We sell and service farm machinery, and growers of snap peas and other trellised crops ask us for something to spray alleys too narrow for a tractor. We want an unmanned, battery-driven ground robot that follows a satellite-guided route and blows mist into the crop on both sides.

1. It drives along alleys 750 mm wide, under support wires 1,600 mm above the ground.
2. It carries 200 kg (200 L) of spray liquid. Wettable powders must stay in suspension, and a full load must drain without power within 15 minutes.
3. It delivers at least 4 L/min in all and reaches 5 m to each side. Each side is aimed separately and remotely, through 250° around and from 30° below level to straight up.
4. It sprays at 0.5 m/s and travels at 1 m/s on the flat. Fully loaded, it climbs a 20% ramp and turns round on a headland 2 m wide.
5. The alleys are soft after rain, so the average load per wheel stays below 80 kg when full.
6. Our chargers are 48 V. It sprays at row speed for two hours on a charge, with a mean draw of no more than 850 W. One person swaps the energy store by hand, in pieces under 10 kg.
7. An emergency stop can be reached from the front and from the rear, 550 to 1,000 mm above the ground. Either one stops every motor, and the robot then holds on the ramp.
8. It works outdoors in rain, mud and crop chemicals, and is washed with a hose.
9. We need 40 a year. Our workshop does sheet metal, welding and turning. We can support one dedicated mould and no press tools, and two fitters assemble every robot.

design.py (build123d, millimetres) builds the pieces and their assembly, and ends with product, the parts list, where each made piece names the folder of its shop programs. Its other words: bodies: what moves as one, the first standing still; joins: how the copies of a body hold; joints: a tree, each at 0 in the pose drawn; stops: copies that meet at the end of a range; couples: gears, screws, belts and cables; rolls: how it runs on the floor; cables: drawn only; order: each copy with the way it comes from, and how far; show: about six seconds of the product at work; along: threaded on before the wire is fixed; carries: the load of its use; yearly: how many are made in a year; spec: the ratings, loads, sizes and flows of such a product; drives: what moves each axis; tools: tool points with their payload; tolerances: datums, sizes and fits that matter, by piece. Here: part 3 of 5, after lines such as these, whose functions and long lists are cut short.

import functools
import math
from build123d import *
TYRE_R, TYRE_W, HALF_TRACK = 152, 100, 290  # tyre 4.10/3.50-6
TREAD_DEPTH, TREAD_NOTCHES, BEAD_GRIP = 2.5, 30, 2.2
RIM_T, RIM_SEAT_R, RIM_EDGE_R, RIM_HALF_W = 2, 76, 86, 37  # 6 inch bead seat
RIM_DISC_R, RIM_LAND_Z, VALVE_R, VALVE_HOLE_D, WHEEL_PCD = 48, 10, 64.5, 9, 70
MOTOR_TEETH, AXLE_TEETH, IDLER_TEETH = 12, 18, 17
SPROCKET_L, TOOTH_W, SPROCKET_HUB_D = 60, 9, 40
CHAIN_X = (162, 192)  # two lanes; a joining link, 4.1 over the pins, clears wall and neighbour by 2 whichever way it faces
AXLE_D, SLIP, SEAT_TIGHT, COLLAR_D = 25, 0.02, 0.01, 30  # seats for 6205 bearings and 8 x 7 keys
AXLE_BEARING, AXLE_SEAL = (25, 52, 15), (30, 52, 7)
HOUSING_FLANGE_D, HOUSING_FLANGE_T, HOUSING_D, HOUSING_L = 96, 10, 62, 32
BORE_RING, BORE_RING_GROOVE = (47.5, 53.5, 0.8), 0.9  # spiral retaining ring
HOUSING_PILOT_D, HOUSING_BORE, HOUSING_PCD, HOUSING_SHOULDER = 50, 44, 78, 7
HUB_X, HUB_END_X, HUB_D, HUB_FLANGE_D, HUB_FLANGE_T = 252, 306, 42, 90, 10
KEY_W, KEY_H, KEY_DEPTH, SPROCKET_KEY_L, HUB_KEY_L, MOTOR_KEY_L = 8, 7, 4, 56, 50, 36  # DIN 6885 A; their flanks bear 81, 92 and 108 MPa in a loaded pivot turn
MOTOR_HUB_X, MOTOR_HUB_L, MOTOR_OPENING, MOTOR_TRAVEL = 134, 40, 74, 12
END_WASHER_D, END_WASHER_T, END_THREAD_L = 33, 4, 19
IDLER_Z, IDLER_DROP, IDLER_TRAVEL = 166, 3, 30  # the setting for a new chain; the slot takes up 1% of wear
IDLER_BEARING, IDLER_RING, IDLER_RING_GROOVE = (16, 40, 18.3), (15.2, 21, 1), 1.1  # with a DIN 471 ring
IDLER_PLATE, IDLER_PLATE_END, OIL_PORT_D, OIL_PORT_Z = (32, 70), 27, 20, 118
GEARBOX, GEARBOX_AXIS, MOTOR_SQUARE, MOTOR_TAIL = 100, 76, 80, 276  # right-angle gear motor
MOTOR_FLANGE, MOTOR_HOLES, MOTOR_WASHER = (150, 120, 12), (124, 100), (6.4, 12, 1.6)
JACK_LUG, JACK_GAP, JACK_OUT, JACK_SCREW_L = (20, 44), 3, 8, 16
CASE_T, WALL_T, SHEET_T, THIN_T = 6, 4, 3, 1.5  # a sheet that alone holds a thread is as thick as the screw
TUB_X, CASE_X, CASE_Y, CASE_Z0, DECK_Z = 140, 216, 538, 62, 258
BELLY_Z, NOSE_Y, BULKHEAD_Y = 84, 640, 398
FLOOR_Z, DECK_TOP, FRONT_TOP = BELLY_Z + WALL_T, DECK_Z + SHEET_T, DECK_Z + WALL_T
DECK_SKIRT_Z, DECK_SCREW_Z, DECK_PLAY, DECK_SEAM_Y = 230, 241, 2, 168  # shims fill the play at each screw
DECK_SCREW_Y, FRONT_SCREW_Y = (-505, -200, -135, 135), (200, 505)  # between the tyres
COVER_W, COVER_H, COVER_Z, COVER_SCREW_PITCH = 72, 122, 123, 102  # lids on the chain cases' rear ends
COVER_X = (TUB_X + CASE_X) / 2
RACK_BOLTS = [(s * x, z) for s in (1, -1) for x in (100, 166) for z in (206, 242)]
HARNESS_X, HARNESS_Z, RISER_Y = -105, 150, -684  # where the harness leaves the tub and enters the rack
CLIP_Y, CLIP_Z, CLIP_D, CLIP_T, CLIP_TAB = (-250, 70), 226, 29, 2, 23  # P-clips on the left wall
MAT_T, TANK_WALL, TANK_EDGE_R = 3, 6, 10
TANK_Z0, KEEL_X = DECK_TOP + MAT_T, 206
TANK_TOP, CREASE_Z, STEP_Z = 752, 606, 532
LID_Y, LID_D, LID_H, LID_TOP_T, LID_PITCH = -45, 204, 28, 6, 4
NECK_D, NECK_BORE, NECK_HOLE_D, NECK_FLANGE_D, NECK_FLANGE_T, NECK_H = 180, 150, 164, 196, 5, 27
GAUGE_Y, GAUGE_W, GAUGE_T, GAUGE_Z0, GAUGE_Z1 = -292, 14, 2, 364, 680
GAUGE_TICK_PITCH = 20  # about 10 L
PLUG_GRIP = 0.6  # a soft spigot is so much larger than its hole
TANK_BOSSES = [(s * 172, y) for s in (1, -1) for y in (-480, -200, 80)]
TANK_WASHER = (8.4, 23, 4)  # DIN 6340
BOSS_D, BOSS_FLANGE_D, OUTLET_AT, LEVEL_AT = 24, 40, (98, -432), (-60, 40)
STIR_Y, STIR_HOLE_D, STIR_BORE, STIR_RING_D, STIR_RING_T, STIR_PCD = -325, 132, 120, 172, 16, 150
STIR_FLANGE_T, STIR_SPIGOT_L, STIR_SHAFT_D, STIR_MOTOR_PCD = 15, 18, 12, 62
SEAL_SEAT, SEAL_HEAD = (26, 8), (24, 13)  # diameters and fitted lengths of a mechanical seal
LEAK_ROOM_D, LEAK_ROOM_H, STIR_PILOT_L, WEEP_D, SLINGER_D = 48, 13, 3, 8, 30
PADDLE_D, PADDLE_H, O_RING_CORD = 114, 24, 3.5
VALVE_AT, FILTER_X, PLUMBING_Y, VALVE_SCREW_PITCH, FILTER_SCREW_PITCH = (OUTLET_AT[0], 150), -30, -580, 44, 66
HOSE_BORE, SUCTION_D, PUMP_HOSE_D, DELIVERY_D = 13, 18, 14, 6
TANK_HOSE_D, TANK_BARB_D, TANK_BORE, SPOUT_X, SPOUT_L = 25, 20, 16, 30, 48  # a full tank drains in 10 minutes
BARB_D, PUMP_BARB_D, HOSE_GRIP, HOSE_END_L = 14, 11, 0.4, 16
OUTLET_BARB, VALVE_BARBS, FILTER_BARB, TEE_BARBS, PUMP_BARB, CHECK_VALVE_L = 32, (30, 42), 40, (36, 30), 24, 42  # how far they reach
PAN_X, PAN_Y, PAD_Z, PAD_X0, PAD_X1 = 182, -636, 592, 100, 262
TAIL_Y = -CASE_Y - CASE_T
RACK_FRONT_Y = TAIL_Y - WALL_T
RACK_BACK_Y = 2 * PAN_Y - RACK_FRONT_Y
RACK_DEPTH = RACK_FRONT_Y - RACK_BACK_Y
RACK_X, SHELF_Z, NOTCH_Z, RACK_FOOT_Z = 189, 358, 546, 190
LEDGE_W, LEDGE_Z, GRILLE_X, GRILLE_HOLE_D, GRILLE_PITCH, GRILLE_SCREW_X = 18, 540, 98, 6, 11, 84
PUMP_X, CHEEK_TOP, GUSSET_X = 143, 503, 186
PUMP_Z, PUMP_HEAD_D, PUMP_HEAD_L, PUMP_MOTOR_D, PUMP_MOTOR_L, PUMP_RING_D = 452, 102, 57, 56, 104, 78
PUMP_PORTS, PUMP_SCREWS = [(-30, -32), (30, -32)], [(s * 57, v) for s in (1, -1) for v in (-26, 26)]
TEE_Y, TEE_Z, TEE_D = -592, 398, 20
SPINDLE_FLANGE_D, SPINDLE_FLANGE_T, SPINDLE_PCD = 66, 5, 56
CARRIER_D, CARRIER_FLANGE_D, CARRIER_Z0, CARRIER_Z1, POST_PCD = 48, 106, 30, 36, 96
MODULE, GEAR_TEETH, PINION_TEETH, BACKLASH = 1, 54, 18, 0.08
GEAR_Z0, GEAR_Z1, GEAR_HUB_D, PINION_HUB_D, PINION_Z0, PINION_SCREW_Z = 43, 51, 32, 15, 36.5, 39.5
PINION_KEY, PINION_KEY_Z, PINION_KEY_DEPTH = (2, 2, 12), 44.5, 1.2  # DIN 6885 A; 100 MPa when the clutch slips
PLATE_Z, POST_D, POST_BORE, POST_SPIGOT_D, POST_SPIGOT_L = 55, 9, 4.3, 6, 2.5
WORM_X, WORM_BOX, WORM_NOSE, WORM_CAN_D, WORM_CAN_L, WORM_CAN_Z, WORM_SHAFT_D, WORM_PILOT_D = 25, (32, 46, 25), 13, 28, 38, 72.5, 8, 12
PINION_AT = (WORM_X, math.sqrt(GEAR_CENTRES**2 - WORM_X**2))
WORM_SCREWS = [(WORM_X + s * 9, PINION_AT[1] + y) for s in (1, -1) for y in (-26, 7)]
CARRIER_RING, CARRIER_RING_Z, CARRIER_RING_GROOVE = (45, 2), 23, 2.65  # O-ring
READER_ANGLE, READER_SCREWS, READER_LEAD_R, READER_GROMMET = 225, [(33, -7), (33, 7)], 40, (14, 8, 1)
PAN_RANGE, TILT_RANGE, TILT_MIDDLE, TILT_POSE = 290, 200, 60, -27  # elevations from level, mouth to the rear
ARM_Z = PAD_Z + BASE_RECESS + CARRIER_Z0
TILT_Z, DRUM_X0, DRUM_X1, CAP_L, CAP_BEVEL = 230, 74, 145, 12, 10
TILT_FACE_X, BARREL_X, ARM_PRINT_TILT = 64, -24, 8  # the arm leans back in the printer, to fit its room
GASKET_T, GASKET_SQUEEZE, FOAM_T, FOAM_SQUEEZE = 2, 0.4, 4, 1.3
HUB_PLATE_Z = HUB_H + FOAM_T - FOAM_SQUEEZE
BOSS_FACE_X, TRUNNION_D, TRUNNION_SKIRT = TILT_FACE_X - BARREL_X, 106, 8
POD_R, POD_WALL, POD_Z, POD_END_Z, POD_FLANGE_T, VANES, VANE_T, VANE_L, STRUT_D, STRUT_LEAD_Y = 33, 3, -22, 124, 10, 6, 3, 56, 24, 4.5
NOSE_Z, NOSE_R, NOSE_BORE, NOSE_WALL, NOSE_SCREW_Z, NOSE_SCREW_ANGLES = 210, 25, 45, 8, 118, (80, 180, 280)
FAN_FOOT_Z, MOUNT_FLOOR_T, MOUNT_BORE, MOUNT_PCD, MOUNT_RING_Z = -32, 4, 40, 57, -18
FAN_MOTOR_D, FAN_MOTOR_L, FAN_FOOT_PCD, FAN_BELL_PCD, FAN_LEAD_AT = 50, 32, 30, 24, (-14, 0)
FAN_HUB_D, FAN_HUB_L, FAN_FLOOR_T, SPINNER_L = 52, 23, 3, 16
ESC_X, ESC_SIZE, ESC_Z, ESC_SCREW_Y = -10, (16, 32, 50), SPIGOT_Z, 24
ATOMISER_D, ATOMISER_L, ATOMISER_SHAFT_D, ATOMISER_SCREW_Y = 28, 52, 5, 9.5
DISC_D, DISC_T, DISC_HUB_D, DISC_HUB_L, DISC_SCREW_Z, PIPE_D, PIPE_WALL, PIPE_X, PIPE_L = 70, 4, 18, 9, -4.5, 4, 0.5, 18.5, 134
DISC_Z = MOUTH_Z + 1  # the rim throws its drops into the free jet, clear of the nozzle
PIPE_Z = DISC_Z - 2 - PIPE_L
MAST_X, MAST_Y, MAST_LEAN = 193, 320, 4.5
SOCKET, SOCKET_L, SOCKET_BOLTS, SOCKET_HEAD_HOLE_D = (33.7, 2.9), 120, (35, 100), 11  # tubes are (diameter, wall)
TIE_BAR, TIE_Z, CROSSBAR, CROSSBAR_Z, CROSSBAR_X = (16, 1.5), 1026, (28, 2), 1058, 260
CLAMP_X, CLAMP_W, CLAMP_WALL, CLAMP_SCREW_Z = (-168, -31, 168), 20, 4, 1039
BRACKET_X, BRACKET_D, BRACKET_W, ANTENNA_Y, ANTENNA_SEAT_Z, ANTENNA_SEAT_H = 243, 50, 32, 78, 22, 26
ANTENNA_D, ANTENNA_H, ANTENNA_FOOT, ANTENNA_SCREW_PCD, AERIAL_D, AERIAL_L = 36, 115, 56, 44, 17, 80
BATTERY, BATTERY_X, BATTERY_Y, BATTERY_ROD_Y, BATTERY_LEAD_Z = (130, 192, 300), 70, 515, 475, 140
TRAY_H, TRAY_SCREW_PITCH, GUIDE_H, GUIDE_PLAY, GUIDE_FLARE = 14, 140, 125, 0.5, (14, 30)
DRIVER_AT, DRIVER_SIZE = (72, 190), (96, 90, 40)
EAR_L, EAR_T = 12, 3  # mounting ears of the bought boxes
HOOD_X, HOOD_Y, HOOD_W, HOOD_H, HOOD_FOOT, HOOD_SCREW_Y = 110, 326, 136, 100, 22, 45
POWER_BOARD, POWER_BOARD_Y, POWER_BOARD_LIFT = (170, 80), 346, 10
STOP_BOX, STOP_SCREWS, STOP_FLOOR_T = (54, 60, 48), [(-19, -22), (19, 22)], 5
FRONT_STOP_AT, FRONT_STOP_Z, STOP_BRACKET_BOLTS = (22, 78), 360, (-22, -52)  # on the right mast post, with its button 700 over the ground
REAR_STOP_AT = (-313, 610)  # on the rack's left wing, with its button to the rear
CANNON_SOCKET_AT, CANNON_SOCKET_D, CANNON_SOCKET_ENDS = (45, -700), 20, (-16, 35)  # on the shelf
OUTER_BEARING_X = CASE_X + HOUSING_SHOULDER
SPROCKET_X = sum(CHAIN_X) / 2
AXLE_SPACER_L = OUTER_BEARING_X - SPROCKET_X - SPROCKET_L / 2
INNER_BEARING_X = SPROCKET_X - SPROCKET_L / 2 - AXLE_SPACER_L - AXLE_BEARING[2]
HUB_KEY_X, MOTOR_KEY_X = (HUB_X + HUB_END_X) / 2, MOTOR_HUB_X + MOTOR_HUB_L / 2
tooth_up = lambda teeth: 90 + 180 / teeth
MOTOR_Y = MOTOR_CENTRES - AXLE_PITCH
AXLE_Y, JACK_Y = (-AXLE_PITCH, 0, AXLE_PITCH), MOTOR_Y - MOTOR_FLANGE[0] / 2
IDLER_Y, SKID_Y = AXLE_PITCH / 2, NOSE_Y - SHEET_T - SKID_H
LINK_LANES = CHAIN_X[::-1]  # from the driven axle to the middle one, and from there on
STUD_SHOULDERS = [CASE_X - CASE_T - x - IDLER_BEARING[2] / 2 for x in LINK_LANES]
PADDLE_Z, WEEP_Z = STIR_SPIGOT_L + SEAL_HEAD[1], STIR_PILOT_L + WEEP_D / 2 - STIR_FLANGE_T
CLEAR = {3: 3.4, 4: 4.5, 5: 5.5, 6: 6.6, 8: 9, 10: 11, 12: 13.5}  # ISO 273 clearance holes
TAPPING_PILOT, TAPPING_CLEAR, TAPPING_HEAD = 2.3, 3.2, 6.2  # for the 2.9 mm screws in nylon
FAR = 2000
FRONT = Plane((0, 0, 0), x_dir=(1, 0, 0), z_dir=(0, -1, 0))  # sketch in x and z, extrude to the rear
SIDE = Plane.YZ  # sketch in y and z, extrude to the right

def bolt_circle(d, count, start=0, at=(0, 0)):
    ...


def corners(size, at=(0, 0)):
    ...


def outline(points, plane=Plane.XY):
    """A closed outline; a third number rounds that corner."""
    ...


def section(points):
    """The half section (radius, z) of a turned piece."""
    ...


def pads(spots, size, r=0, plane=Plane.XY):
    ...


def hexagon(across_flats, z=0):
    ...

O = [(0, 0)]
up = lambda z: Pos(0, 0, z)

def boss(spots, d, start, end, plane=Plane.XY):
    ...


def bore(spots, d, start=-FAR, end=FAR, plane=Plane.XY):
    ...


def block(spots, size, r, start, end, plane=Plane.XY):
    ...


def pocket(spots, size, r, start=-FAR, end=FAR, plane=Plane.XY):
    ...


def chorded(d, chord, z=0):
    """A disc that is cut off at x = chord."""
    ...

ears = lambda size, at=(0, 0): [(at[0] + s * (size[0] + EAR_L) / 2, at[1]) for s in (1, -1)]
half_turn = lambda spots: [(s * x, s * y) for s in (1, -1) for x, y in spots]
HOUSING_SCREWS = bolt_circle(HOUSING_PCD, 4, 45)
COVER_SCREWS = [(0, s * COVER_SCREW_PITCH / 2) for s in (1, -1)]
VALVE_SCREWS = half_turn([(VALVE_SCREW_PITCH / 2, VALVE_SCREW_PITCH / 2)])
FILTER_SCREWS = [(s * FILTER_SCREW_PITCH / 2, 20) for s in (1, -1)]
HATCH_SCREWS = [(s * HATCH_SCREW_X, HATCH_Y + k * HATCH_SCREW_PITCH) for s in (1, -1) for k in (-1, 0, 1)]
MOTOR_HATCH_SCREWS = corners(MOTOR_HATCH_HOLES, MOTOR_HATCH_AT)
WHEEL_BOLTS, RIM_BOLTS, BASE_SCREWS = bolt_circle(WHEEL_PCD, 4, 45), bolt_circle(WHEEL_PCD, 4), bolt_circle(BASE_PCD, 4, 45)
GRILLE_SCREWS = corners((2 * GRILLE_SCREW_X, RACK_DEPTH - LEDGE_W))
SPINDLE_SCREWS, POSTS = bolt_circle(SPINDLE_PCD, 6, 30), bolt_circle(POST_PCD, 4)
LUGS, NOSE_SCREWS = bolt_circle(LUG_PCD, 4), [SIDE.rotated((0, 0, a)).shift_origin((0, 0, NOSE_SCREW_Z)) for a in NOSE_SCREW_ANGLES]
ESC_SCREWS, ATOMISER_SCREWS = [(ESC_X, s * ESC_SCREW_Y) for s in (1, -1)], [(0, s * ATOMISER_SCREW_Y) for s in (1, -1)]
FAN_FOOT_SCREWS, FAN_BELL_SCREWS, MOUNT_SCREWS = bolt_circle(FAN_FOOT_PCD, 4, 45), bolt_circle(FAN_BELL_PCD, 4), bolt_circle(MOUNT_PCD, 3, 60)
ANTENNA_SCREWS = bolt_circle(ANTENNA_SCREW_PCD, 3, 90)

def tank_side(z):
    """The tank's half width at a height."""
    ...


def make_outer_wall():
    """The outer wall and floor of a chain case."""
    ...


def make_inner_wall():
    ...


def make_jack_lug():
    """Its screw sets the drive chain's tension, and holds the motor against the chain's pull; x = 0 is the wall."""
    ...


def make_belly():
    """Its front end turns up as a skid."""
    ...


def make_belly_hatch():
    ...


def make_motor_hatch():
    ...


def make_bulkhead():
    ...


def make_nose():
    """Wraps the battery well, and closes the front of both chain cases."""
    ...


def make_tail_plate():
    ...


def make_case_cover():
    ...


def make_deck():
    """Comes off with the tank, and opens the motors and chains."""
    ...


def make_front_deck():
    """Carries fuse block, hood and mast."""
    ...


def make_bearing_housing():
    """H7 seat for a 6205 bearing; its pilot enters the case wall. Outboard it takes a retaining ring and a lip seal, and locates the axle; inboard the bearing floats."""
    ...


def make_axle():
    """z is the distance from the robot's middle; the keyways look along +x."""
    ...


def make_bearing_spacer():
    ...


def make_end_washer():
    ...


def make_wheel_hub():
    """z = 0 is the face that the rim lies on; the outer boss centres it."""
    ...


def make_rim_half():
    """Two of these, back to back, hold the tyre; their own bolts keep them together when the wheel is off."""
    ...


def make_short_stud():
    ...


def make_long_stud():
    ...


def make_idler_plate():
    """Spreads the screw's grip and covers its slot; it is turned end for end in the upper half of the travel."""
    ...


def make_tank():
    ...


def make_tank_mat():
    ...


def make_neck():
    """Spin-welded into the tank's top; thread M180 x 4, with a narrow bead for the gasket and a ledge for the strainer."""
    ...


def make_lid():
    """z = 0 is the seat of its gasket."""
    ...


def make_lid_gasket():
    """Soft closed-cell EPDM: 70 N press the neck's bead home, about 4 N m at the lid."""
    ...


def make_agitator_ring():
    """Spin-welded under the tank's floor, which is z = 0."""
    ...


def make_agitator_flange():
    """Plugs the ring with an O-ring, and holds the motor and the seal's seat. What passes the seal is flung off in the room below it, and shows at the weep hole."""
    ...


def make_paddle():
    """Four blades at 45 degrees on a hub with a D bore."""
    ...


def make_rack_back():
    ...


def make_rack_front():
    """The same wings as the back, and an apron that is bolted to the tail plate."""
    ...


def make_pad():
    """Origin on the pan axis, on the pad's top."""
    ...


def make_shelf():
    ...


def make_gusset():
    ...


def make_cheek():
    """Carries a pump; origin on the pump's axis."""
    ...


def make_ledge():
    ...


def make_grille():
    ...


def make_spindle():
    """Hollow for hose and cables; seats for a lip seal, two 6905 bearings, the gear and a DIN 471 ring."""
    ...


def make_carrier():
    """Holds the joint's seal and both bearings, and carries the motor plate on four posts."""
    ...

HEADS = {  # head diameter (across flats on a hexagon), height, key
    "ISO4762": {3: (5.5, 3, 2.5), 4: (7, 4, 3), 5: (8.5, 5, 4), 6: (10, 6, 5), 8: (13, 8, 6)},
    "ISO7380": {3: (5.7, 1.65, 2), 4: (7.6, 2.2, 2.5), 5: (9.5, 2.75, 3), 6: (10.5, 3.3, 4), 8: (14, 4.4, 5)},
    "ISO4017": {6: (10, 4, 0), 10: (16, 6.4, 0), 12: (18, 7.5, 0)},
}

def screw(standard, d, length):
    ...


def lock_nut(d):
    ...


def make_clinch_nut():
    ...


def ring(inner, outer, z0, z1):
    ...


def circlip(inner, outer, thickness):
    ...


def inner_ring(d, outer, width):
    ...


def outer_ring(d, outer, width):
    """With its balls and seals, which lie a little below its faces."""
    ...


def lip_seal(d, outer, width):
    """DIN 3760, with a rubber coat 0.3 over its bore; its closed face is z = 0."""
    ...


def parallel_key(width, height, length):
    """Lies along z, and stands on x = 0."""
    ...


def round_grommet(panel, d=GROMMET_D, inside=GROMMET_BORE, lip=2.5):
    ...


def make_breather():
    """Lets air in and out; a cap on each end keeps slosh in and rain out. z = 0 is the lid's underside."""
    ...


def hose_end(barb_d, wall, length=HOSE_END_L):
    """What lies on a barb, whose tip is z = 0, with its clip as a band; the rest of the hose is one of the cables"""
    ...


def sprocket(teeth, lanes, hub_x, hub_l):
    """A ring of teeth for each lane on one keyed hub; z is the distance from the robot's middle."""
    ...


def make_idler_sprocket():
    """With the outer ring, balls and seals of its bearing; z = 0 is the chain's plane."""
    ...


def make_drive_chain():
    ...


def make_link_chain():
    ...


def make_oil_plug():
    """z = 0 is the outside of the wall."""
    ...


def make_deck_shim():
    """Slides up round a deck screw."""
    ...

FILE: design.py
# ================================================================ bought: units
def make_tyre():
    """With its inner tube and valve."""
    w, bead, well, seat = TYRE_W / 2, RIM_HALF_W - 1, RIM_DISC_R + 11, RIM_SEAT_R - BEAD_GRIP
    with BuildPart() as tyre:
        with BuildSketch(Plane.XZ):
            for inset, mode in ((0, Mode.ADD), (6, Mode.SUBTRACT)):
                heel, shoulder = (RIM_EDGE_R + 1, bead + 1.8 - inset), (TYRE_R - 12 - inset * 0.7, w - 11 - inset * 0.7)
                foot = [heel, (RIM_SEAT_R + 4, bead + 0.3 - inset), (seat + 0.4 + inset, bead - 3 - inset), (seat + inset, RIM_LAND_Z + 3), (RIM_SEAT_R - 4 + inset, RIM_LAND_Z - 1 - inset / 3), (well + inset / 3, RIM_LAND_Z - 2 - inset / 3)]
                with BuildLine():
                    Polyline(*foot, *[(r, -z) for r, z in reversed(foot)])
                    for s in (1, -1):
                        ThreePointArc((heel[0], s * heel[1]), (114, s * (w - inset)), (shoulder[0], s * shoulder[1]))
                        ThreePointArc((shoulder[0], s * shoulder[1]), (TYRE_R - 5.5 - inset, s * (w - 20 - inset / 2)), (TYRE_R - 2 - inset * 1.4, s * (w - 30)))
                    ThreePointArc((TYRE_R - 2 - inset * 1.4, w - 30), (TYRE_R - inset * 1.4, 0), (TYRE_R - 2 - inset * 1.4, 30 - w))
                make_face(mode=mode)
            with Locations(*[(TYRE_R, z) for z in (-18, -6, 6, 18)]):
                Rectangle(2 * TREAD_DEPTH + 1, 3, mode=Mode.SUBTRACT)
        revolve(axis=Axis.Z)
        notch = outline([(TYRE_R - 15, w - 9), (TYRE_R - 7, w - 19), (TYRE_R - 3.5, w - 27), (TYRE_R + 2, w - 27), (TYRE_R + 2, w - 9)], Plane.XZ.offset(-2))
        with BuildPart(mode=Mode.PRIVATE) as notches:
            extrude(notch, 4)
            mirror(about=Plane.XY)
        with PolarLocations(0, TREAD_NOTCHES, 6):
            add(notches.part, mode=Mode.SUBTRACT)
        boss([(VALVE_R, 0)], 8, RIM_LAND_Z - 3, RIM_LAND_Z + 18)
    return tyre.part


def make_gear_motor():
    """Flange, bevel box, planetary stage, motor and brake; z = 0 is the mounting face, and the motor lies along +x."""
    along = SIDE.shift_origin((0, 0, -GEARBOX_AXIS))
    with BuildPart() as unit:
        block(O, MOTOR_FLANGE, 8, -MOTOR_FLANGE[2], 0)
        pocket(corners(MOTOR_HOLES), (CLEAR[6] + MOTOR_TRAVEL, CLEAR[6]), CLEAR[6] / 2)
        boss(O, GEARBOX - 10, -GEARBOX_AXIS, -MOTOR_FLANGE[2])
        block(O, (GEARBOX, GEARBOX), 10, -GEARBOX_AXIS - GEARBOX / 2, GEARBOX / 2 - GEARBOX_AXIS)
        boss(O, MOTOR_SQUARE - 2, 0, 105, along)
        block(O, (MOTOR_SQUARE, MOTOR_SQUARE), 9, 105, MOTOR_TAIL - 42, along)
        boss(O, MOTOR_SQUARE - 6, 0, MOTOR_TAIL, along)
        bore(O, COLLAR_D + 0.2, -60, 0)
        bore(O, SPROCKET_HUB_D + 6, MOTOR_HUB_X - TUB_X - 1, 0)
    return unit.part


def make_motor_shaft():
    shoulder, groove = MOTOR_HUB_X - TUB_X, MOTOR_HUB_X + MOTOR_HUB_L - TUB_X
    with BuildPart() as shaft:
        boss(O, COLLAR_D, -60, shoulder)
        boss(O, AXLE_D, shoulder, groove)
        boss(O, 23.9, shoulder, groove + 1.3)
        boss(O, AXLE_D, groove + 1.3, groove + 3.5)
        pocket([(0, MOTOR_KEY_X - TUB_X)], (KEY_W, MOTOR_KEY_L), KEY_W / 2, AXLE_D / 2 - KEY_DEPTH, AXLE_D, SIDE)
    return shaft.part


def make_worm_motor():
    width, length, height = WORM_BOX
    z, y = PLATE_Z + SHEET_T, PINION_AT[1] + WORM_NOSE - length
    with BuildPart() as unit:
        block([(WORM_X, y + length / 2)], (width, length), 6, z, z + height)
        boss([(WORM_X, WORM_CAN_Z)], WORM_CAN_D, -y - 3, WORM_CAN_L - y, FRONT)
        boss([PINION_AT], WORM_PILOT_D - 0.1, z - 2, z)
        bore([PINION_AT], WORM_SHAFT_D + 0.1, 0, z + 20)
        bore(WORM_SCREWS, 3, z, z + 7)
    return unit.part


def make_worm_shaft():
    with BuildPart() as shaft:
        boss(O, WORM_SHAFT_D - SLIP, PINION_Z0 + 0.5, PLATE_Z + SHEET_T + 20)
        pocket([(0.5 - WORM_SHAFT_D, 0)], (WORM_SHAFT_D, WORM_SHAFT_D), 0, PINION_SCREW_Z - 1.8, PINION_SCREW_Z + 1.8)
        pocket([(0, PINION_KEY_Z)], PINION_KEY[::2], PINION_KEY[0] / 2, WORM_SHAFT_D / 2 - PINION_KEY_DEPTH, WORM_SHAFT_D, SIDE)
    return shaft.part


def make_encoder_reader():
    with BuildPart() as reader:
        block([(33.5, 0)], (21, 21), 2, CARRIER_Z1, CARRIER_Z1 + 5.5)
        bore(READER_SCREWS, CLEAR[3])
    return reader.part


def make_fan_motor():
    with BuildPart() as stator:
        boss(O, FAN_MOTOR_D - 4, FAN_FOOT_Z - 6, FAN_FOOT_Z)
        boss(O, FAN_MOTOR_D - 9, FAN_FOOT_Z - FAN_MOTOR_L + 6, FAN_FOOT_Z)
        bore(O, 8.1)
        bore(FAN_FOOT_SCREWS, 4, FAN_FOOT_Z - 7, FAN_FOOT_Z)
    return stator.part


def make_fan_rotor():
    face = FAN_FOOT_Z - FAN_MOTOR_L
    with BuildPart() as rotor:
        boss(O, FAN_MOTOR_D, face, FAN_FOOT_Z - 7)
        bore(O, FAN_MOTOR_D - 8, face + 6, FAN_FOOT_Z)
        boss(O, 8, face - 12, FAN_FOOT_Z - 1)
        bore(O, 4, face - 12, face - 2)
        bore(FAN_BELL_SCREWS, 3, face, face + 6)
    return rotor.part


def make_atomiser_motor():
    face = NOSE_Z - POD_WALL
    with BuildPart() as unit:
        boss(O, ATOMISER_D, face - ATOMISER_L, face)
        boss(O, 10, face, NOSE_Z)
        bore(O, ATOMISER_SHAFT_D + 0.1, face - 30, NOSE_Z)
        bore(ATOMISER_SCREWS, 3, face - 6, face)
    return unit.part


def make_atomiser_shaft():
    """The disc's set screw sits in its notch."""
    with BuildPart() as shaft:
        boss(O, ATOMISER_SHAFT_D - SLIP, NOSE_Z - POD_WALL - 30, DISC_Z + DISC_T)
        pocket([(ATOMISER_SHAFT_D - 0.5, 0)], (ATOMISER_SHAFT_D, ATOMISER_SHAFT_D), 0, DISC_Z + DISC_SCREW_Z - 1.8, DISC_Z + DISC_SCREW_Z + 1.8)
    return shaft.part


def make_speed_controller():
    with BuildPart() as unit:
        block([(ESC_X, 0)], ESC_SIZE, 3, ESC_Z - ESC_SIZE[2], ESC_Z)
        block([(ESC_X, 0)], (7, 2 * ESC_SCREW_Y + 7), 3.5, ESC_Z - EAR_T, ESC_Z)
        bore(ESC_SCREWS, CLEAR[3])
    return unit.part


def barb(plane, start, end, d=BARB_D):
    boss(O, d, start, end, plane)
    boss(O, d + 1.2, end - math.copysign(7, end - start), end - math.copysign(4, end - start), plane)


def make_pump():
    """z = 0 is the mounting face; motor and barbs pass through the cheek."""
    with BuildPart() as pump:
        block(O, (2 * PUMP_SCREWS[0][0] + 14, 68), 8, 0, 5)
        boss(O, PUMP_HEAD_D, 0, PUMP_HEAD_L)
        chamfer(pump.edges().sort_by(Axis.Z)[-1], 4)
        boss(O, PUMP_MOTOR_D, -PUMP_MOTOR_L, 0)
        bore(O, PUMP_RING_D + 1, PUMP_HEAD_L - 24, PUMP_HEAD_L)
        boss(O, PUMP_RING_D - 14, 0, PUMP_HEAD_L + 7)
        for port in PUMP_PORTS:
            barb(Plane((*port, 0)), 0, -PUMP_BARB, PUMP_BARB_D)
        bore(PUMP_PORTS, 7, -PUMP_BARB, 20)
        bore(PUMP_SCREWS, CLEAR[5])
    return pump.part


def make_outlet_hose():
    """Joins the pump's barb to the check valve's, which meet at z = 0; its two ear clips are drawn as bands"""
    with BuildPart() as hose:
        add(hose_end(PUMP_BARB_D, 2))
        mirror(about=Plane.XY)
    return hose.part


def make_check_valve():
    """Stops the drip, and steps down to the delivery hose."""
    with BuildPart() as valve:
        barb(Plane.XY, HOSE_END_L + 1, 1, PUMP_BARB_D)
        boss(O, PUMP_BARB_D + 5, HOSE_END_L + 1, CHECK_VALVE_L - 12)
        boss(O, PIPE_D, HOSE_END_L + 1, CHECK_VALVE_L)
        bore(O, 7, 0, CHECK_VALVE_L - 15)
        bore(O, 2.6)
    return valve.part


def make_pump_rotor():
    """The ring that carries the rollers."""
    return ring(PUMP_RING_D - 13.8, PUMP_RING_D, PUMP_HEAD_L - 23.8, PUMP_HEAD_L + 5)


def make_agitator_motor():
    with BuildPart() as unit:
        block(O, (56, 56), 6, -6, 0)
        boss(O, 42, -105, 0)
        boss(O, LEAK_ROOM_D - 0.1, 0, STIR_PILOT_L)
        bore(bolt_circle(STIR_MOTOR_PCD, 4, 45), CLEAR[5])
        bore(O, STIR_SHAFT_D + 0.1, -25, STIR_PILOT_L)
    return unit.part


def make_agitator_shaft():
    top = STIR_FLANGE_T + PADDLE_Z + PADDLE_H
    with BuildPart() as shaft:
        boss(O, STIR_SHAFT_D, -25, top - PADDLE_H)
        extrude(chorded(STIR_SHAFT_D, 5, top - PADDLE_H), PADDLE_H)
        bore(O, 5, top - 12, top)
    return shaft.part


def weld_fitting(height):
    """The flange and neck of a polyethylene fitting that is spun into the tank's floor."""
    boss(O, BOSS_FLANGE_D, -MAT_T, 0)
    boss(O, BOSS_D, 0, height)


def make_tank_boss():
    with BuildPart() as fitting:
        weld_fitting(16)
        bore(O, 8, -MAT_T, 12)
    return fitting.part


def make_tank_outlet():
    with BuildPart() as fitting:
        weld_fitting(TANK_WALL)
        barb(Plane.XY, 0, -OUTLET_BARB, TANK_BARB_D)
        bore(O, TANK_BORE)
    return fitting.part


def make_level_sensor():
    with BuildPart() as sensor:
        weld_fitting(TANK_WALL + 2)
        boss(O, 22, -24, 0)
    return sensor.part


def make_strainer():
    r = NECK_BORE / 2
    with BuildPart() as basket:
        revolve(section([(0, -120), (r - 16, -120, 6), (r - 1, 0), (r + 3.5, 0), (r + 3.5, 3), (r - 2.5, 3), (r - 17.3, -118.5, 5), (0, -118.5)]), Axis.Z)
        pocket([(x, 0) for x in range(-36, 37, 12)], (5, 70), 0)  # the mesh is drawn as slots
    return basket.part


def make_level_gauge():
    """A dark scale on the translucent tank, beside which the liquid shows; the wall has no hole for it."""
    side = [(tank_side(z), z) for z in (GAUGE_Z0, CREASE_Z, GAUGE_Z1)]
    with BuildPart() as gauge:
        extrude(outline(side + [(x + GAUGE_T, z) for x, z in reversed(side)], FRONT.offset(-GAUGE_Y)), GAUGE_W / 2, both=True)
        ticks = [(tank_side(z) + 2 * GAUGE_T - 0.6, z) for z in range(GAUGE_Z0 + 8, GAUGE_Z1, GAUGE_TICK_PITCH)]
        pocket(ticks, (2 * GAUGE_T, 1.2), 0, 0, GAUGE_W, FRONT.offset(-GAUGE_Y))
    return gauge.part


PLUMBING_OUT = TAIL_Y - PLUMBING_Y  # from the tail plate to the axis of valve and filter


def make_valve():
    """A three-way valve: z = 0 is the tail plate, and the inlet passes through it; the outlet to the filter looks along -x, and the drain spout hangs opposite."""
    across, spout = SIDE.shift_origin((0, 0, PLUMBING_OUT)), FRONT.shift_origin((SPOUT_X, 0, PLUMBING_OUT))
    with BuildPart() as valve:
        block(O, [VALVE_SCREW_PITCH + 16] * 2, 8, 0, 5)
        boss(O, TANK_HOSE_D + 2, -CASE_T, PLUMBING_OUT)
        boss(O, 40, PLUMBING_OUT - 18, PLUMBING_OUT + 20)
        barb(Plane.XY, 0, -VALVE_BARBS[0], TANK_BARB_D)
        barb(across, 0, -VALVE_BARBS[1])
        boss(O, TANK_HOSE_D, 0, SPOUT_X + TANK_BARB_D / 2 + 1, across)
        barb(spout, 0, SPOUT_L, TANK_BARB_D)
        boss([(-11.5, s * 12) for s in (1, -1)], 5, PLUMBING_OUT + 20, PLUMBING_OUT + 27)
        bore(O, 32.2, PLUMBING_OUT - 13, PLUMBING_OUT + 13)
        bore(O, 10.2, PLUMBING_OUT, FAR)
        bore(O, TANK_BORE, -VALVE_BARBS[0], PLUMBING_OUT)
        bore(O, HOSE_BORE - 2, -VALVE_BARBS[1], 0, across)
        bore(O, TANK_BORE + 1, 0, SPOUT_X + TANK_BORE / 2 + 0.5, across)
        bore(O, TANK_BORE, 0, SPOUT_L, spout)
        bore(VALVE_SCREWS, CLEAR[5])
    return valve.part


def make_valve_lever():
    """Up sprays, across shuts, down drains."""
    with BuildPart() as lever:
        boss(O, 32, PLUMBING_OUT - 12.9, PLUMBING_OUT + 12.9)
        boss(O, 10, PLUMBING_OUT, PLUMBING_OUT + 21)
        block([(0, 20)], (18, 60), 9, PLUMBING_OUT + 21, PLUMBING_OUT + 28)
        bore(O, TANK_BORE + 1, 0, PLUMBING_OUT + 9)
        bore([(0, PLUMBING_OUT)], TANK_BORE, -FAR, 0, SIDE)
    return lever.part

def make_filter():
    """z = 0 is the tail plate; the inlet looks along +x, the outlet up, and the bowl hangs below."""
    inlet, upright = SIDE.shift_origin((0, 0, PLUMBING_OUT)), Plane((0, 0, PLUMBING_OUT), x_dir=(1, 0, 0), z_dir=(0, 1, 0))
    with BuildPart() as unit:
        block([(0, 8)], (FILTER_SCREW_PITCH + 16, 42), 6, 0, 5)
        block(O, (30, 24), 3, 0, PLUMBING_OUT)
        boss(O, 46, -16, 16, upright)
        boss(O, 42, -62, 0, upright)
        barb(inlet, 0, FILTER_BARB)
        barb(upright, 0, FILTER_BARB)
        bore(O, 36, -59, 8, upright)
        bore(O, HOSE_BORE - 2, 0, FILTER_BARB, inlet)
        bore(O, HOSE_BORE - 2, 0, FILTER_BARB, upright)
        bore(FILTER_SCREWS, CLEAR[5])
    return unit.part


def make_tee():
    """z = 0 is the shelf's top."""
    arms = SIDE.shift_origin((0, 0, TEE_Z - SHELF_Z - SHEET_T))
    with BuildPart() as tee:
        extrude(hexagon(27), 8)
        boss(O, TEE_D, -14, TEE_Z - SHELF_Z + 8)
        barb(Plane.XY, 0, -TEE_BARBS[0])
        for s in (1, -1):
            barb(arms, 0, s * TEE_BARBS[1], PUMP_BARB_D)
        bore(O, HOSE_BORE - 2, -TEE_BARBS[0], TEE_Z - SHELF_Z)
        bore(O, 7, plane=arms)
    return tee.part


def plastic_nut(d, flats, height):
    with BuildPart() as nut:
        extrude(hexagon(flats), height)
        bore(O, d)
    return nut.part


def eared_box(size, r=4):
    """A sealed electric unit with two mounting ears."""
    with BuildPart() as box:
        block(O, size, r, 0, size[2])
        block(O, (size[0] + 2 * EAR_L + 2, 18), 4, 0, EAR_T)
        bore(ears(size), CLEAR[4])
    return box.part


def make_battery():
    """Its handle stands over its middle, so that it hangs upright."""
    with BuildPart() as battery:
        block(O, BATTERY, 12, 0, BATTERY[2])
        chamfer(battery.edges().group_by(Axis.Z)[0], 4)
        block(O, (BATTERY[0] - 24, 22), 6, BATTERY[2], BATTERY[2] + 36)
        pocket([(0, BATTERY[2] + 12)], (BATTERY[0] - 48, 24), 6, plane=FRONT)
        pocket(O, (61, 31), 4, 0, 13)
    return battery.part


def make_battery_socket():
    """A tray with a tapered plug in its middle, a flared guide round each end of the pack, and a terminal box at its rear."""
    width, length = (size + 2 * GUIDE_PLAY for size in BATTERY[:2])
    flare, rise = GUIDE_FLARE
    level = lambda z, u, v: pads(O, (width + 2 * u, length + 2 * v), 12 + u, Plane.XY.offset(z))
    with BuildPart() as tray:
        loft([level(0, 3, 3), level(GUIDE_H, 3, 3), level(GUIDE_H + rise, 3, flare + 2)], ruled=True)
        loft([level(TRAY_H, 0, 0), level(GUIDE_H, 0, 0), level(GUIDE_H + rise, 2, flare)], ruled=True, mode=Mode.SUBTRACT)
        pocket(O, (FAR, length - 60), 0)
        block(O, BATTERY, 12, 0, TRAY_H)
        block(O, (60, 30), 4, 0, TRAY_H + 9)
        extrude(pads(O, (60, 30), 4, Plane.XY.offset(TRAY_H + 9)), 3, taper=35)
        block([(0, -BATTERY[1] / 2 - 6)], (50, 10), 2, 0, BATTERY_LEAD_Z - FLOOR_Z + 12)
        spots = [(0, s * TRAY_SCREW_PITCH / 2) for s in (1, -1)]
        bore(spots, CLEAR[4])
        bore(spots, 9, EAR_T, TRAY_H)
    return tray.part


def make_stop_button():
    """A mushroom button in its own sealed box."""
    z = STOP_BOX[2]
    with BuildPart() as station:
        block(O, STOP_BOX, 6, 0, z)
        revolve(section([(0, z), (15, z), (15, z + 8), (8, z + 10), (8, z + 16), (20, z + 18), (20, z + 27, 5), (0, z + 30)]), Axis.Z)
        bore(STOP_SCREWS, CLEAR[4])
        bore(STOP_SCREWS, 9, STOP_FLOOR_T, z)
    return station.part


def make_gland():
    with BuildPart() as gland:
        revolve(section([(0, -8), (6, -8), (6, 5.5), (8.35, 5.5), (8.35, 16), (6, 22), (0, 22)]), Axis.Z)
        extrude(hexagon(15), 3.5)
        bore(O, 6.5)
    return gland.part


def make_cannon_socket():
    """With the plug of the cannon's lead in it; z = 0 is the shelf's top."""
    low, high = CANNON_SOCKET_ENDS
    with BuildPart() as socket:
        revolve(section([(0, low), (CANNON_SOCKET_D / 2, low), (CANNON_SOCKET_D / 2, 7), (12, 7), (12, 19), (9, 19), (6, high), (0, high)]), Axis.Z)
        extrude(hexagon(25), 4)
    return socket.part


def make_antenna():
    """z = 0 is its flange; the radio sits in the foot, with the aerial's thread below."""
    r = ANTENNA_D / 2
    with BuildPart() as antenna:
        revolve(section([(0, -ANTENNA_FOOT), (r, -ANTENNA_FOOT, 2), (r, 0), (ANTENNA_SCREW_PCD / 2 + 4, 0), (ANTENNA_SCREW_PCD / 2 + 4, 3), (r, 3), (r - 2, ANTENNA_H, 12), (0, ANTENNA_H)]), Axis.Z)
        bore(ANTENNA_SCREWS, TAPPING_CLEAR)
        bore(O, 10, -ANTENNA_FOOT, 10 - ANTENNA_FOOT)
    return antenna.part


def make_aerial():
    r = AERIAL_D / 2
    with BuildPart() as aerial:
        revolve(section([(0, -AERIAL_L), (r - 1.5, -AERIAL_L, 4), (r, 0), (5, 0), (5, 8), (0, 8)]), Axis.Z)
    return aerial.part


def tube_plug(size, depth, height):
    r, rib = size[0] / 2, (size[0] + PLUG_GRIP) / 2 - size[1]
    ribs = [(rib - sunk, k * depth / 3 - depth + dz) for k in range(3) for sunk, dz in ((0.8, 0), (0, depth / 5), (0, depth / 3))]
    with BuildPart() as plug:
        revolve(section([(0, -depth), *ribs, (r, 0), (r - 0.45 * height, height), (0, height)]), Axis.Z)
    return plug.part


def make_wing_nut():
    with BuildPart() as nut:
        revolve(section([(3, 0), (6, 0), (4.8, 7.8), (3, 7.8)]), Axis.Z)
        for s in (1, -1):
            extrude(outline([(s * 4, 1), (s * 6, 2), (s * 15, 13.8), (s * 10, 15.6), (s * 4, 7.8)], FRONT), 1.2, both=True)
    return nut.part


def rod(d, z0, z1):
    with BuildPart() as piece:
        boss(O, d, z0, z1)
    return piece.part


def standoff(length):
    """M3, male below and female above."""
    with BuildPart() as piece:
        extrude(hexagon(5.5), length)
        boss(O, 3, -6, 0)
        bore(O, 3, length - 7, length)
    return piece.part


def o_ring(d, cord):
    with BuildPart() as piece:
        Torus((d + cord) / 2, cord / 2)
    return piece.part


# ================================================================ places
FLIP, ACROSS, REARWARD = Rot(180, 0, 0), Location(SIDE), Location(FRONT)
HANDS, SIGNS, SIDES = ("right", "left"), (1, -1), (Rot(0, 0, 0), Rot(0, 0, 180))


def on(places, spots=O, z=0, turn=Location()):
    """Each spot at height z on each place."""
    return [place * Pos(u, v, z) * turn for place in (places if isinstance(places, list) else [places]) for u, v in spots]


HERE = Location()
AXLES = [side * Pos(0, y, TYRE_R) * ACROSS * Rot(0, 0, 90) for side in SIDES for y in AXLE_Y]
WHEELS = ["right rear wheel", "right middle wheel", "right front wheel", "left front wheel", "left middle wheel", "left rear wheel"]
OUTER_HOUSINGS, INNER_HOUSINGS = on(AXLES, z=CASE_X), on(AXLES, z=TUB_X, turn=FLIP)
HOUSINGS = [place for pair in zip(OUTER_HOUSINGS, INNER_HOUSINGS) for place in pair]
AXLE_BEARINGS = [axle * up(x) for axle in AXLES for x in (OUTER_BEARING_X, INNER_BEARING_X)]
AXLE_ENDS = [place for axle in AXLES for place in (axle * up(HUB_END_X), axle * up(INNER_BEARING_X) * FLIP)]
GEAR_MOTORS = [side * Pos(TUB_X, MOTOR_Y, TYRE_R) * ACROSS for side in SIDES]
MOTOR_SHAFTS = on(GEAR_MOTORS, turn=Rot(0, 0, tooth_up(MOTOR_TEETH)))
JACKS = [side * Pos(TUB_X, JACK_Y, TYRE_R) * REARWARD for side in SIDES]
IDLER_PLATES = [side * Pos(CASE_X, s * IDLER_Y, IDLER_Z) * ACROSS for side in SIDES for s in (-1, 1)]
STUDS = on(IDLER_PLATES, z=-CASE_T, turn=FLIP)
IDLER_SEATS = [stud * up(STUD_SHOULDERS[k % 2]) for k, stud in enumerate(STUDS)]
IDLERS = [plate * up(LINK_LANES[k % 2] - CASE_X) * Rot(0, 0, tooth_up(IDLER_TEETH)) for k, plate in enumerate(IDLER_PLATES)]
IDLER_NAMES = ["right rear idler", "right front idler", "left front idler", "left rear idler"]
DECK_SEATS = [(Pos(0, y, DECK_SCREW_Z) * side * ACROSS * up(CASE_X), t) for side in SIDES for row, t in ((DECK_SCREW_Y, SHEET_T), (FRONT_SCREW_Y, WALL_T)) for y in row]
HARNESS_CLIPS = on(Pos(-TUB_X, 0, 0) * ACROSS, [(y, CLIP_Z - CLIP_TAB) for y in CLIP_Y])
TAIL = Pos(0, TAIL_Y, 0) * REARWARD
CASE_COVERS = on(TAIL, [(s * COVER_X, COVER_Z) for s in SIGNS])
VALVE, FILTER = TAIL * Pos(*VALVE_AT), TAIL * Pos(FILTER_X, VALVE_AT[1])
STIR_RING = Pos(0, STIR_Y, TANK_Z0)
STIR_FLANGE = STIR_RING * up(-STIR_RING_T)
STIR_MOTOR = STIR_FLANGE * up(-STIR_FLANGE_T)
NECK = Pos(0, LID_Y, TANK_TOP)
LID = NECK * up(NECK_H + FOAM_T - FOAM_SQUEEZE)
PAN_AXES = [Pos(s * PAN_X, PAN_Y, 0) * side for s, side in zip(SIGNS, SIDES)]
PUMPS = [Pos(0, PAN_Y, PUMP_Z) * side * Pos(PUMP_X, 0, 0) * ACROSS for side in SIDES]
TEE = Pos(0, TEE_Y, SHELF_Z + SHEET_T)
TO_LEFT = Rot(0, -90, 0)
TANK_TIPS = [Pos(*OUTLET_AT, TANK_Z0 - OUTLET_BARB) * FLIP, VALVE * up(-VALVE_BARBS[0]) * FLIP]
SUCTION_TIPS = [  # in the order of the flow
    VALVE * Pos(-VALVE_BARBS[1], 0, PLUMBING_OUT) * TO_LEFT,
    FILTER * Pos(FILTER_BARB, 0, PLUMBING_OUT) * ACROSS, FILTER * Pos(0, FILTER_BARB, PLUMBING_OUT) * REARWARD * FLIP, TEE * up(-TEE_BARBS[0]) * FLIP,
]
TEE_TIPS = [Pos(0, TEE_Y, TEE_Z) * side * ACROSS * up(TEE_BARBS[1]) for side in SIDES]
PUMP_INLETS, PUMP_OUTLETS = ([pump * Pos(*PUMP_PORTS[(k + c) % 2], -PUMP_BARB) * FLIP for c, pump in enumerate(PUMPS)] for k in (1, 0))  # the left pump runs backward
ARMS = on(PAN_AXES, z=ARM_Z)
CAPS = [arm * Pos(DRUM_X1 + GASKET_T - GASKET_SQUEEZE, 0, 0) for arm in ARMS]
HUB_PLATES = on(ARMS, z=HUB_PLATE_Z)
JOINTS = [*[arm * FLIP for arm in ARMS], *[arm * Pos(TILT_FACE_X, 0, TILT_Z) * ACROSS for arm in ARMS]]  # two pans, two tilts
JOINT_NAMES = [f"{hand} {axis}" for axis in ("pan", "tilt") for hand in HANDS]
SPINDLE_TURNS = [0, 0, TILT_MIDDLE - TILT_POSE, TILT_POSE - TILT_MIDDLE]
SPINDLES = [joint * Rot(0, 0, a) for joint, a in zip(JOINTS, SPINDLE_TURNS)]
MESH_ANGLE, GEAR_RATIO = math.degrees(math.atan2(PINION_AT[1], PINION_AT[0])), GEAR_TEETH / PINION_TEETH
PINIONS = [joint * Pos(*PINION_AT) * Rot(0, 0, MESH_ANGLE + 180 + 180 / PINION_TEETH - GEAR_RATIO * (a - MESH_ANGLE)) for joint, a in zip(JOINTS, SPINDLE_TURNS)]
READERS = on(JOINTS, turn=Rot(0, 0, READER_ANGLE))
BARRELS = [joint * Rot(0, 0, a) * Location(Plane((0, 0, -BOSS_FACE_X), x_dir=(0, 0, 1), z_dir=(1, 0, 0))) for joint, a in zip(JOINTS[2:], (180 - TILT_POSE, TILT_POSE))]
SPINNERS = on(BARRELS, z=FAN_FOOT_Z - FAN_MOTOR_L - FAN_FLOOR_T, turn=FLIP)
DISCS = on(BARRELS, turn=Rot(0, 0, 180))  # with the set screw away from the feed pipe
NOSE_SCREW_PLACES = [barrel * Location(plane) * up(POD_R) for barrel in BARRELS for plane in NOSE_SCREWS]
PIPES = on(BARRELS, [(PIPE_X, 0)], PIPE_Z)
MAST = Pos(0, MAST_Y, FRONT_TOP + CASE_T) * Rot(-MAST_LEAN, 0, 0)
MAST_POSTS = on(MAST, [(s * MAST_X, 0) for s in SIGNS])
CLAMPS = on(MAST, [(x, 0) for x in CLAMP_X], CLAMP_SCREW_Z)
BRACKETS = on(MAST, [(s * BRACKET_X, 0) for s in SIGNS], CROSSBAR_Z)
ANTENNAS = on(BRACKETS, [(0, ANTENNA_Y)], ANTENNA_SEAT_Z)
SOCKET_BOLT_PLACES = [post * up(z) * REARWARD * FLIP for post in MAST_POSTS for z in SOCKET_BOLTS]
STOP_BRACKET = MAST_POSTS[0] * up(FRONT_STOP_Z)
STOP_BOLT_PLACES = [STOP_BRACKET * up(z) * ACROSS for z in STOP_BRACKET_BOLTS]
STOP_BUTTONS = [STOP_BRACKET * Pos(*FRONT_STOP_AT), Pos(0, RACK_FRONT_Y, 0) * REARWARD * Pos(*REAR_STOP_AT)]
CANNON_SOCKETS = on(HERE, [(-s * CANNON_SOCKET_AT[0], CANNON_SOCKET_AT[1]) for s in SIGNS], SHELF_Z + SHEET_T)  # each on the far side, for the length of its lead
HOOD_Z = FRONT_TOP + GASKET_T - GASKET_SQUEEZE
HOOD = Pos(0, HOOD_Y, HOOD_Z)
HOOD_TOP = HOOD * up(HOOD_H)
BOARD = Pos(0, POWER_BOARD_Y, FRONT_TOP + POWER_BOARD_LIFT)
TRAYS = on(HERE, [(s * BATTERY_X, BATTERY_Y) for s in SIGNS], FLOOR_Z)
BATTERY_TOP = Pos(0, BATTERY_ROD_Y, FLOOR_Z + TRAY_H + BATTERY[2])
DRIVERS = [side * Pos(*DRIVER_AT, FLOOR_Z) for side in SIDES]


def copies(shape, places):
    return [place * shape for place in (places if isinstance(places, list) else [places])]


if __name__ == "__main__":
    cap_screw, button_screw, hex_bolt = (functools.partial(screw, standard) for standard in HEADS)
    assembly = Compound(children=[
        # frame
        up(BELLY_Z) * make_belly(),  # Belly-1
        up(BELLY_Z - SHEET_T) * make_belly_hatch(),  # Belly hatch-1
        *copies(make_motor_hatch(), on(list(SIDES), z=BELLY_Z - SHEET_T)),  # Motor hatch
        *copies(button_screw(4, 8), on(HERE, HATCH_SCREWS + half_turn(MOTOR_HATCH_SCREWS), BELLY_Z - SHEET_T, FLIP)),  # Hatch screw
        *copies(make_inner_wall(), [side * Pos(TUB_X, 0, 0) for side in SIDES]),  # Inner wall
        *copies(make_outer_wall(), list(SIDES)),  # Outer wall
        Pos(0, BULKHEAD_Y + SHEET_T, 0) * make_bulkhead(),  # Bulkhead-1
        make_nose(),  # Nose-1
        Pos(0, -CASE_Y, 0) * make_tail_plate(),  # Tail plate-1
        *copies(make_case_cover(), CASE_COVERS),  # Case cover
        *copies(button_screw(6, 10), on(CASE_COVERS, COVER_SCREWS, SHEET_T)),  # Case cover screw
        *copies(round_grommet(SHEET_T), [*on(Pos(0, BULKHEAD_Y + SHEET_T, 0) * REARWARD, [(s * BATTERY_X, BATTERY_LEAD_Z) for s in SIGNS]), Pos(0, RISER_Y, SHELF_Z)]),  # Grommet
        TAIL * Pos(HARNESS_X, HARNESS_Z, -CASE_T) * round_grommet(CASE_T),  # Tail grommet-1
        make_deck(),  # Deck-1
        make_front_deck(),  # Front deck-1
        *copies(make_deck_shim(), [seat for seat, _ in DECK_SEATS]),  # Deck shim
        *copies(button_screw(6, 12), [seat * up(DECK_PLAY + t) for seat, t in DECK_SEATS]),  # Deck screw
        # axles and wheels
        *copies(make_bearing_housing(), HOUSINGS),  # Bearing housing
        *copies(cap_screw(6, 16), on(HOUSINGS, HOUSING_SCREWS, HOUSING_FLANGE_T)),  # Housing screw
        *copies(outer_ring(*AXLE_BEARING), AXLE_BEARINGS),  # Axle bearing outer ring
        *copies(inner_ring(*AXLE_BEARING), AXLE_BEARINGS),  # Axle bearing inner ring
        *copies(circlip(*BORE_RING), on(OUTER_HOUSINGS, z=HOUSING_SHOULDER + AXLE_BEARING[2] + 0.05)),  # Bearing circlip
        *copies(lip_seal(*AXLE_SEAL), on(OUTER_HOUSINGS, z=HOUSING_L, turn=FLIP)),  # Axle seal
        *copies(make_axle(), AXLES),  # Axle
        *copies(make_bearing_spacer(), [axle * up(x - AXLE_SPACER_L) for axle in AXLES for x in (OUTER_BEARING_X, SPROCKET_X - SPROCKET_L / 2)]),  # Bearing spacer
        *copies(sprocket(AXLE_TEETH, CHAIN_X, SPROCKET_X - SPROCKET_L / 2, SPROCKET_L), AXLES),  # Wheel sprocket
        *copies(parallel_key(KEY_W, KEY_H, SPROCKET_KEY_L), on(AXLES, [(AXLE_D / 2 - KEY_DEPTH, 0)], SPROCKET_X)),  # Sprocket key
        *copies(parallel_key(KEY_W, KEY_H, HUB_KEY_L), on(AXLES, [(AXLE_D / 2 - KEY_DEPTH, 0)], HUB_KEY_X)),  # Hub key
        *copies(make_wheel_hub(), on(AXLES, z=HALF_TRACK - RIM_T)),  # Wheel hub
        *copies(make_end_washer(), AXLE_ENDS),  # End washer
        *copies(hex_bolt(10, 20), on(AXLE_ENDS, z=END_WASHER_T)),  # Axle bolt
        *copies(make_rim_half(), [axle * up(HALF_TRACK) * turn for axle in AXLES for turn in (HERE, FLIP)]),  # Rim half
        *copies(make_tyre(), on(AXLES, z=HALF_TRACK)),  # Tyre
        *copies(cap_screw(6, 12), on(AXLES, RIM_BOLTS, HALF_TRACK - RIM_T, FLIP)),  # Rim bolt
        *copies(lock_nut(6), on(AXLES, RIM_BOLTS, HALF_TRACK + RIM_T)),  # Rim nut
        *copies(hex_bolt(10, 16), on(AXLES, WHEEL_BOLTS, HALF_TRACK + RIM_T)),  # Wheel bolt
        # traction drives
        *copies(make_gear_motor(), GEAR_MOTORS),  # Traction motor
        *copies(make_motor_shaft(), MOTOR_SHAFTS),  # Traction motor shaft
        *copies(ring(*MOTOR_WASHER[:2], 0, MOTOR_WASHER[2]), on(GEAR_MOTORS, corners(MOTOR_HOLES), -MOTOR_FLANGE[2], FLIP)),  # Traction motor washer
        *copies(hex_bolt(6, 20), on(GEAR_MOTORS, corners(MOTOR_HOLES), -MOTOR_FLANGE[2] - MOTOR_WASHER[2], FLIP)),  # Traction motor screw
        *copies(make_jack_lug(), on(JACKS, z=JACK_GAP)),  # Jack lug
        *copies(hex_bolt(6, JACK_SCREW_L), on(JACKS, [(-JACK_OUT, 0)], JACK_SCREW_L)),  # Jack screw
        *copies(parallel_key(KEY_W, KEY_H, MOTOR_KEY_L), on(MOTOR_SHAFTS, [(AXLE_D / 2 - KEY_DEPTH, 0)], MOTOR_KEY_X - TUB_X)),  # Motor key
        *copies(sprocket(MOTOR_TEETH, CHAIN_X[:1], MOTOR_HUB_X, MOTOR_HUB_L), on(MOTOR_SHAFTS, z=-TUB_X)),  # Motor sprocket
        *copies(circlip(23.9, 32, 1.2), [*on(SPINDLES, z=GEAR_Z1 + 0.05), *on(MOTOR_SHAFTS, z=MOTOR_HUB_X + MOTOR_HUB_L - TUB_X + 0.05)]),  # Shaft circlip
        *copies(make_drive_chain(), [side * Pos(CHAIN_X[0], AXLE_Y[0], TYRE_R) * ACROSS for side in SIDES]),  # Drive chain
        *copies(make_link_chain(), [side * Pos(x, y, TYRE_R) * ACROSS for side in SIDES for x, y in zip(LINK_LANES, AXLE_Y)]),  # Link chain
        *copies(make_short_stud(), STUDS[::2]),  # Tensioner pin
        *copies(make_long_stud(), STUDS[1::2]),  # Long tensioner pin
        *copies(inner_ring(*IDLER_BEARING), IDLER_SEATS),  # Idler inner ring
        *copies(make_idler_sprocket(), IDLERS),  # Idler sprocket
        *copies(circlip(*IDLER_RING), on(IDLER_SEATS, z=IDLER_BEARING[2] + 0.25)),  # Idler circlip
        *copies(make_idler_plate(), IDLER_PLATES),  # Tensioner plate
        *copies(hex_bolt(12, 25), on(IDLER_PLATES, z=CASE_T)),  # Tensioner screw
        *copies(make_oil_plug(), on(IDLER_PLATES, [(0, OIL_PORT_Z - IDLER_Z)])),  # Oil port plug
        # tank
        make_tank(),  # Tank-1
        up(DECK_TOP) * make_tank_mat(),  # Tank mat-1
        *copies(make_tank_boss(), on(HERE, TANK_BOSSES, TANK_Z0)),  # Tank boss
        *copies(button_screw(8, 20), on(HERE, TANK_BOSSES, DECK_Z - TANK_WASHER[2], FLIP)),  # Tank screw
        *copies(ring(*TANK_WASHER[:2], -TANK_WASHER[2], 0), on(HERE, TANK_BOSSES, DECK_Z)),  # Tank washer
        Pos(*OUTLET_AT, TANK_Z0) * make_tank_outlet(),  # Tank outlet-1
        Pos(*LEVEL_AT, TANK_Z0) * make_level_sensor(),  # Level sensor-1
        make_level_gauge(),  # Level gauge-1
        NECK * make_neck(),  # Filler neck-1
        NECK * up(NECK_H - 6) * make_strainer(),  # Strainer-1
        LID * make_lid(),  # Lid-1
        LID * up(-FOAM_T) * make_lid_gasket(),  # Lid gasket-1
        LID * make_breather(),  # Breather-1
        STIR_RING * make_agitator_ring(),  # Agitator ring-1
        *copies(ring(5, 6, -10, 0), on(STIR_FLANGE, bolt_circle(STIR_PCD, 6), turn=FLIP)),  # Ring insert
        STIR_FLANGE * make_agitator_flange(),  # Agitator flange-1
        STIR_FLANGE * up(9.5) * o_ring(STIR_BORE - 1.6 * O_RING_CORD, O_RING_CORD),  # Flange O-ring-1
        STIR_FLANGE * up(STIR_SPIGOT_L) * ring(STIR_SHAFT_D + 1, SEAL_SEAT[0] + 0.3, -SEAL_SEAT[1], 0),  # Agitator seal-1
        STIR_FLANGE * up(STIR_SPIGOT_L) * ring(STIR_SHAFT_D - HOSE_GRIP, SEAL_HEAD[0], 0, SEAL_HEAD[1]),  # Agitator seal head-1
        STIR_FLANGE * up(WEEP_Z) * ring(STIR_SHAFT_D - HOSE_GRIP, SLINGER_D, 0, 3),  # Slinger-1
        *copies(cap_screw(5, 25), on(STIR_MOTOR, bolt_circle(STIR_PCD, 6), turn=FLIP)),  # Flange screw
        STIR_MOTOR * make_agitator_motor(),  # Agitator motor-1
        STIR_MOTOR * make_agitator_shaft(),  # Agitator shaft-1
        *copies(cap_screw(5, 16), on(STIR_MOTOR, bolt_circle(STIR_MOTOR_PCD, 4, 45), -6, FLIP)),  # Agitator motor screw
        STIR_FLANGE * up(PADDLE_Z) * make_paddle(),  # Paddle-1
        STIR_FLANGE * up(PADDLE_Z + PADDLE_H + 4) * cap_screw(5, 12),  # Paddle screw-1
        # plumbing
        VALVE * make_valve(),  # Shut-off valve-1
        VALVE * make_valve_lever(),  # Valve lever-1
        FILTER * make_filter(),  # Line filter-1
        TEE * make_tee(),  # Tee-1
        TEE * up(-SHEET_T) * FLIP * plastic_nut(TEE_D, 27, 7),  # Tee nut-1
        *copies(make_pump(), PUMPS),  # Pump
        *copies(make_pump_rotor(), PUMPS),  # Pump rotor
        *copies(make_outlet_hose(), PUMP_OUTLETS),  # Outlet hose
        *copies(make_check_valve(), PUMP_OUTLETS),  # Check valve
        *copies(hose_end(TANK_BARB_D, 2.5), TANK_TIPS),  # Tank hose end
        *copies(hose_end(BARB_D, 2.5), SUCTION_TIPS),  # Suction hose end
        *copies(hose_end(PUMP_BARB_D, 2), TEE_TIPS + PUMP_INLETS),  # Pump hose end
        *copies(hose_end(PIPE_D, 1.1, 11), on(PUMP_OUTLETS, z=CHECK_VALVE_L) + on(PIPES, turn=FLIP)),  # Delivery hose end
        *copies(cap_screw(5, 10), [*on(PUMPS, PUMP_SCREWS, 5), *on(VALVE, VALVE_SCREWS, 5), *on(FILTER, FILTER_SCREWS, 5)]),  # Plumbing screw
        # rack
        Pos(0, RACK_FRONT_Y + WALL_T, 0) * make_rack_front(),  # Rack front-1
        Pos(0, RACK_BACK_Y, 0) * make_rack_back(),  # Rack back-1
        Pos(0, PAN_Y, SHELF_Z) * make_shelf(),  # Shelf-1
        *copies(make_pad(), on(PAN_AXES, z=PAD_Z)),  # Cannon pad
        *copies(make_clinch_nut(), on(PAN_AXES, BASE_SCREWS, PAD_Z - WALL_T, FLIP)),  # Clinch nut
        *copies(make_gusset(), on(HERE, [(GUSSET_X, RACK_FRONT_Y), (-GUSSET_X - SHEET_T, RACK_FRONT_Y)], SHELF_Z)),  # Gusset
        *copies(make_cheek(), on(PUMPS, z=-CASE_T)),  # Pump cheek
        *copies(make_ledge(), on(HERE, [(0, PAN_Y + s * (RACK_DEPTH - LEDGE_W) / 2) for s in SIGNS], LEDGE_Z)),  # Ledge
        Pos(0, PAN_Y, LEDGE_Z + WALL_T) * make_grille(),  # Perforated cover-1
        *copies(button_screw(4, 6), on(Pos(0, PAN_Y, 0), GRILLE_SCREWS, LEDGE_Z + WALL_T + THIN_T)),  # Perforated cover screw
        *copies(button_screw(6, 10), on(TAIL, RACK_BOLTS, WALL_T)),  # Rack screw
        # four aiming joints
        *copies(make_spindle(), SPINDLES),  # Spindle
        *copies(ring(4, 5, -8, 0), [*on(SPINDLES, SPINDLE_SCREWS), *on(JOINTS[2:], POSTS, CARRIER_Z0)]),  # Joint insert
        *copies(cap_screw(4, 12), on(SPINDLES, SPINDLE_SCREWS, SPINDLE_FLANGE_T)),  # Spindle screw

        *copies(make_carrier(), JOINTS),  # Bearing carrier
        *copies(o_ring(*CARRIER_RING), on(JOINTS, z=CARRIER_RING_Z + CARRIER_RING_GROOVE / 2)),  # Carrier O-ring
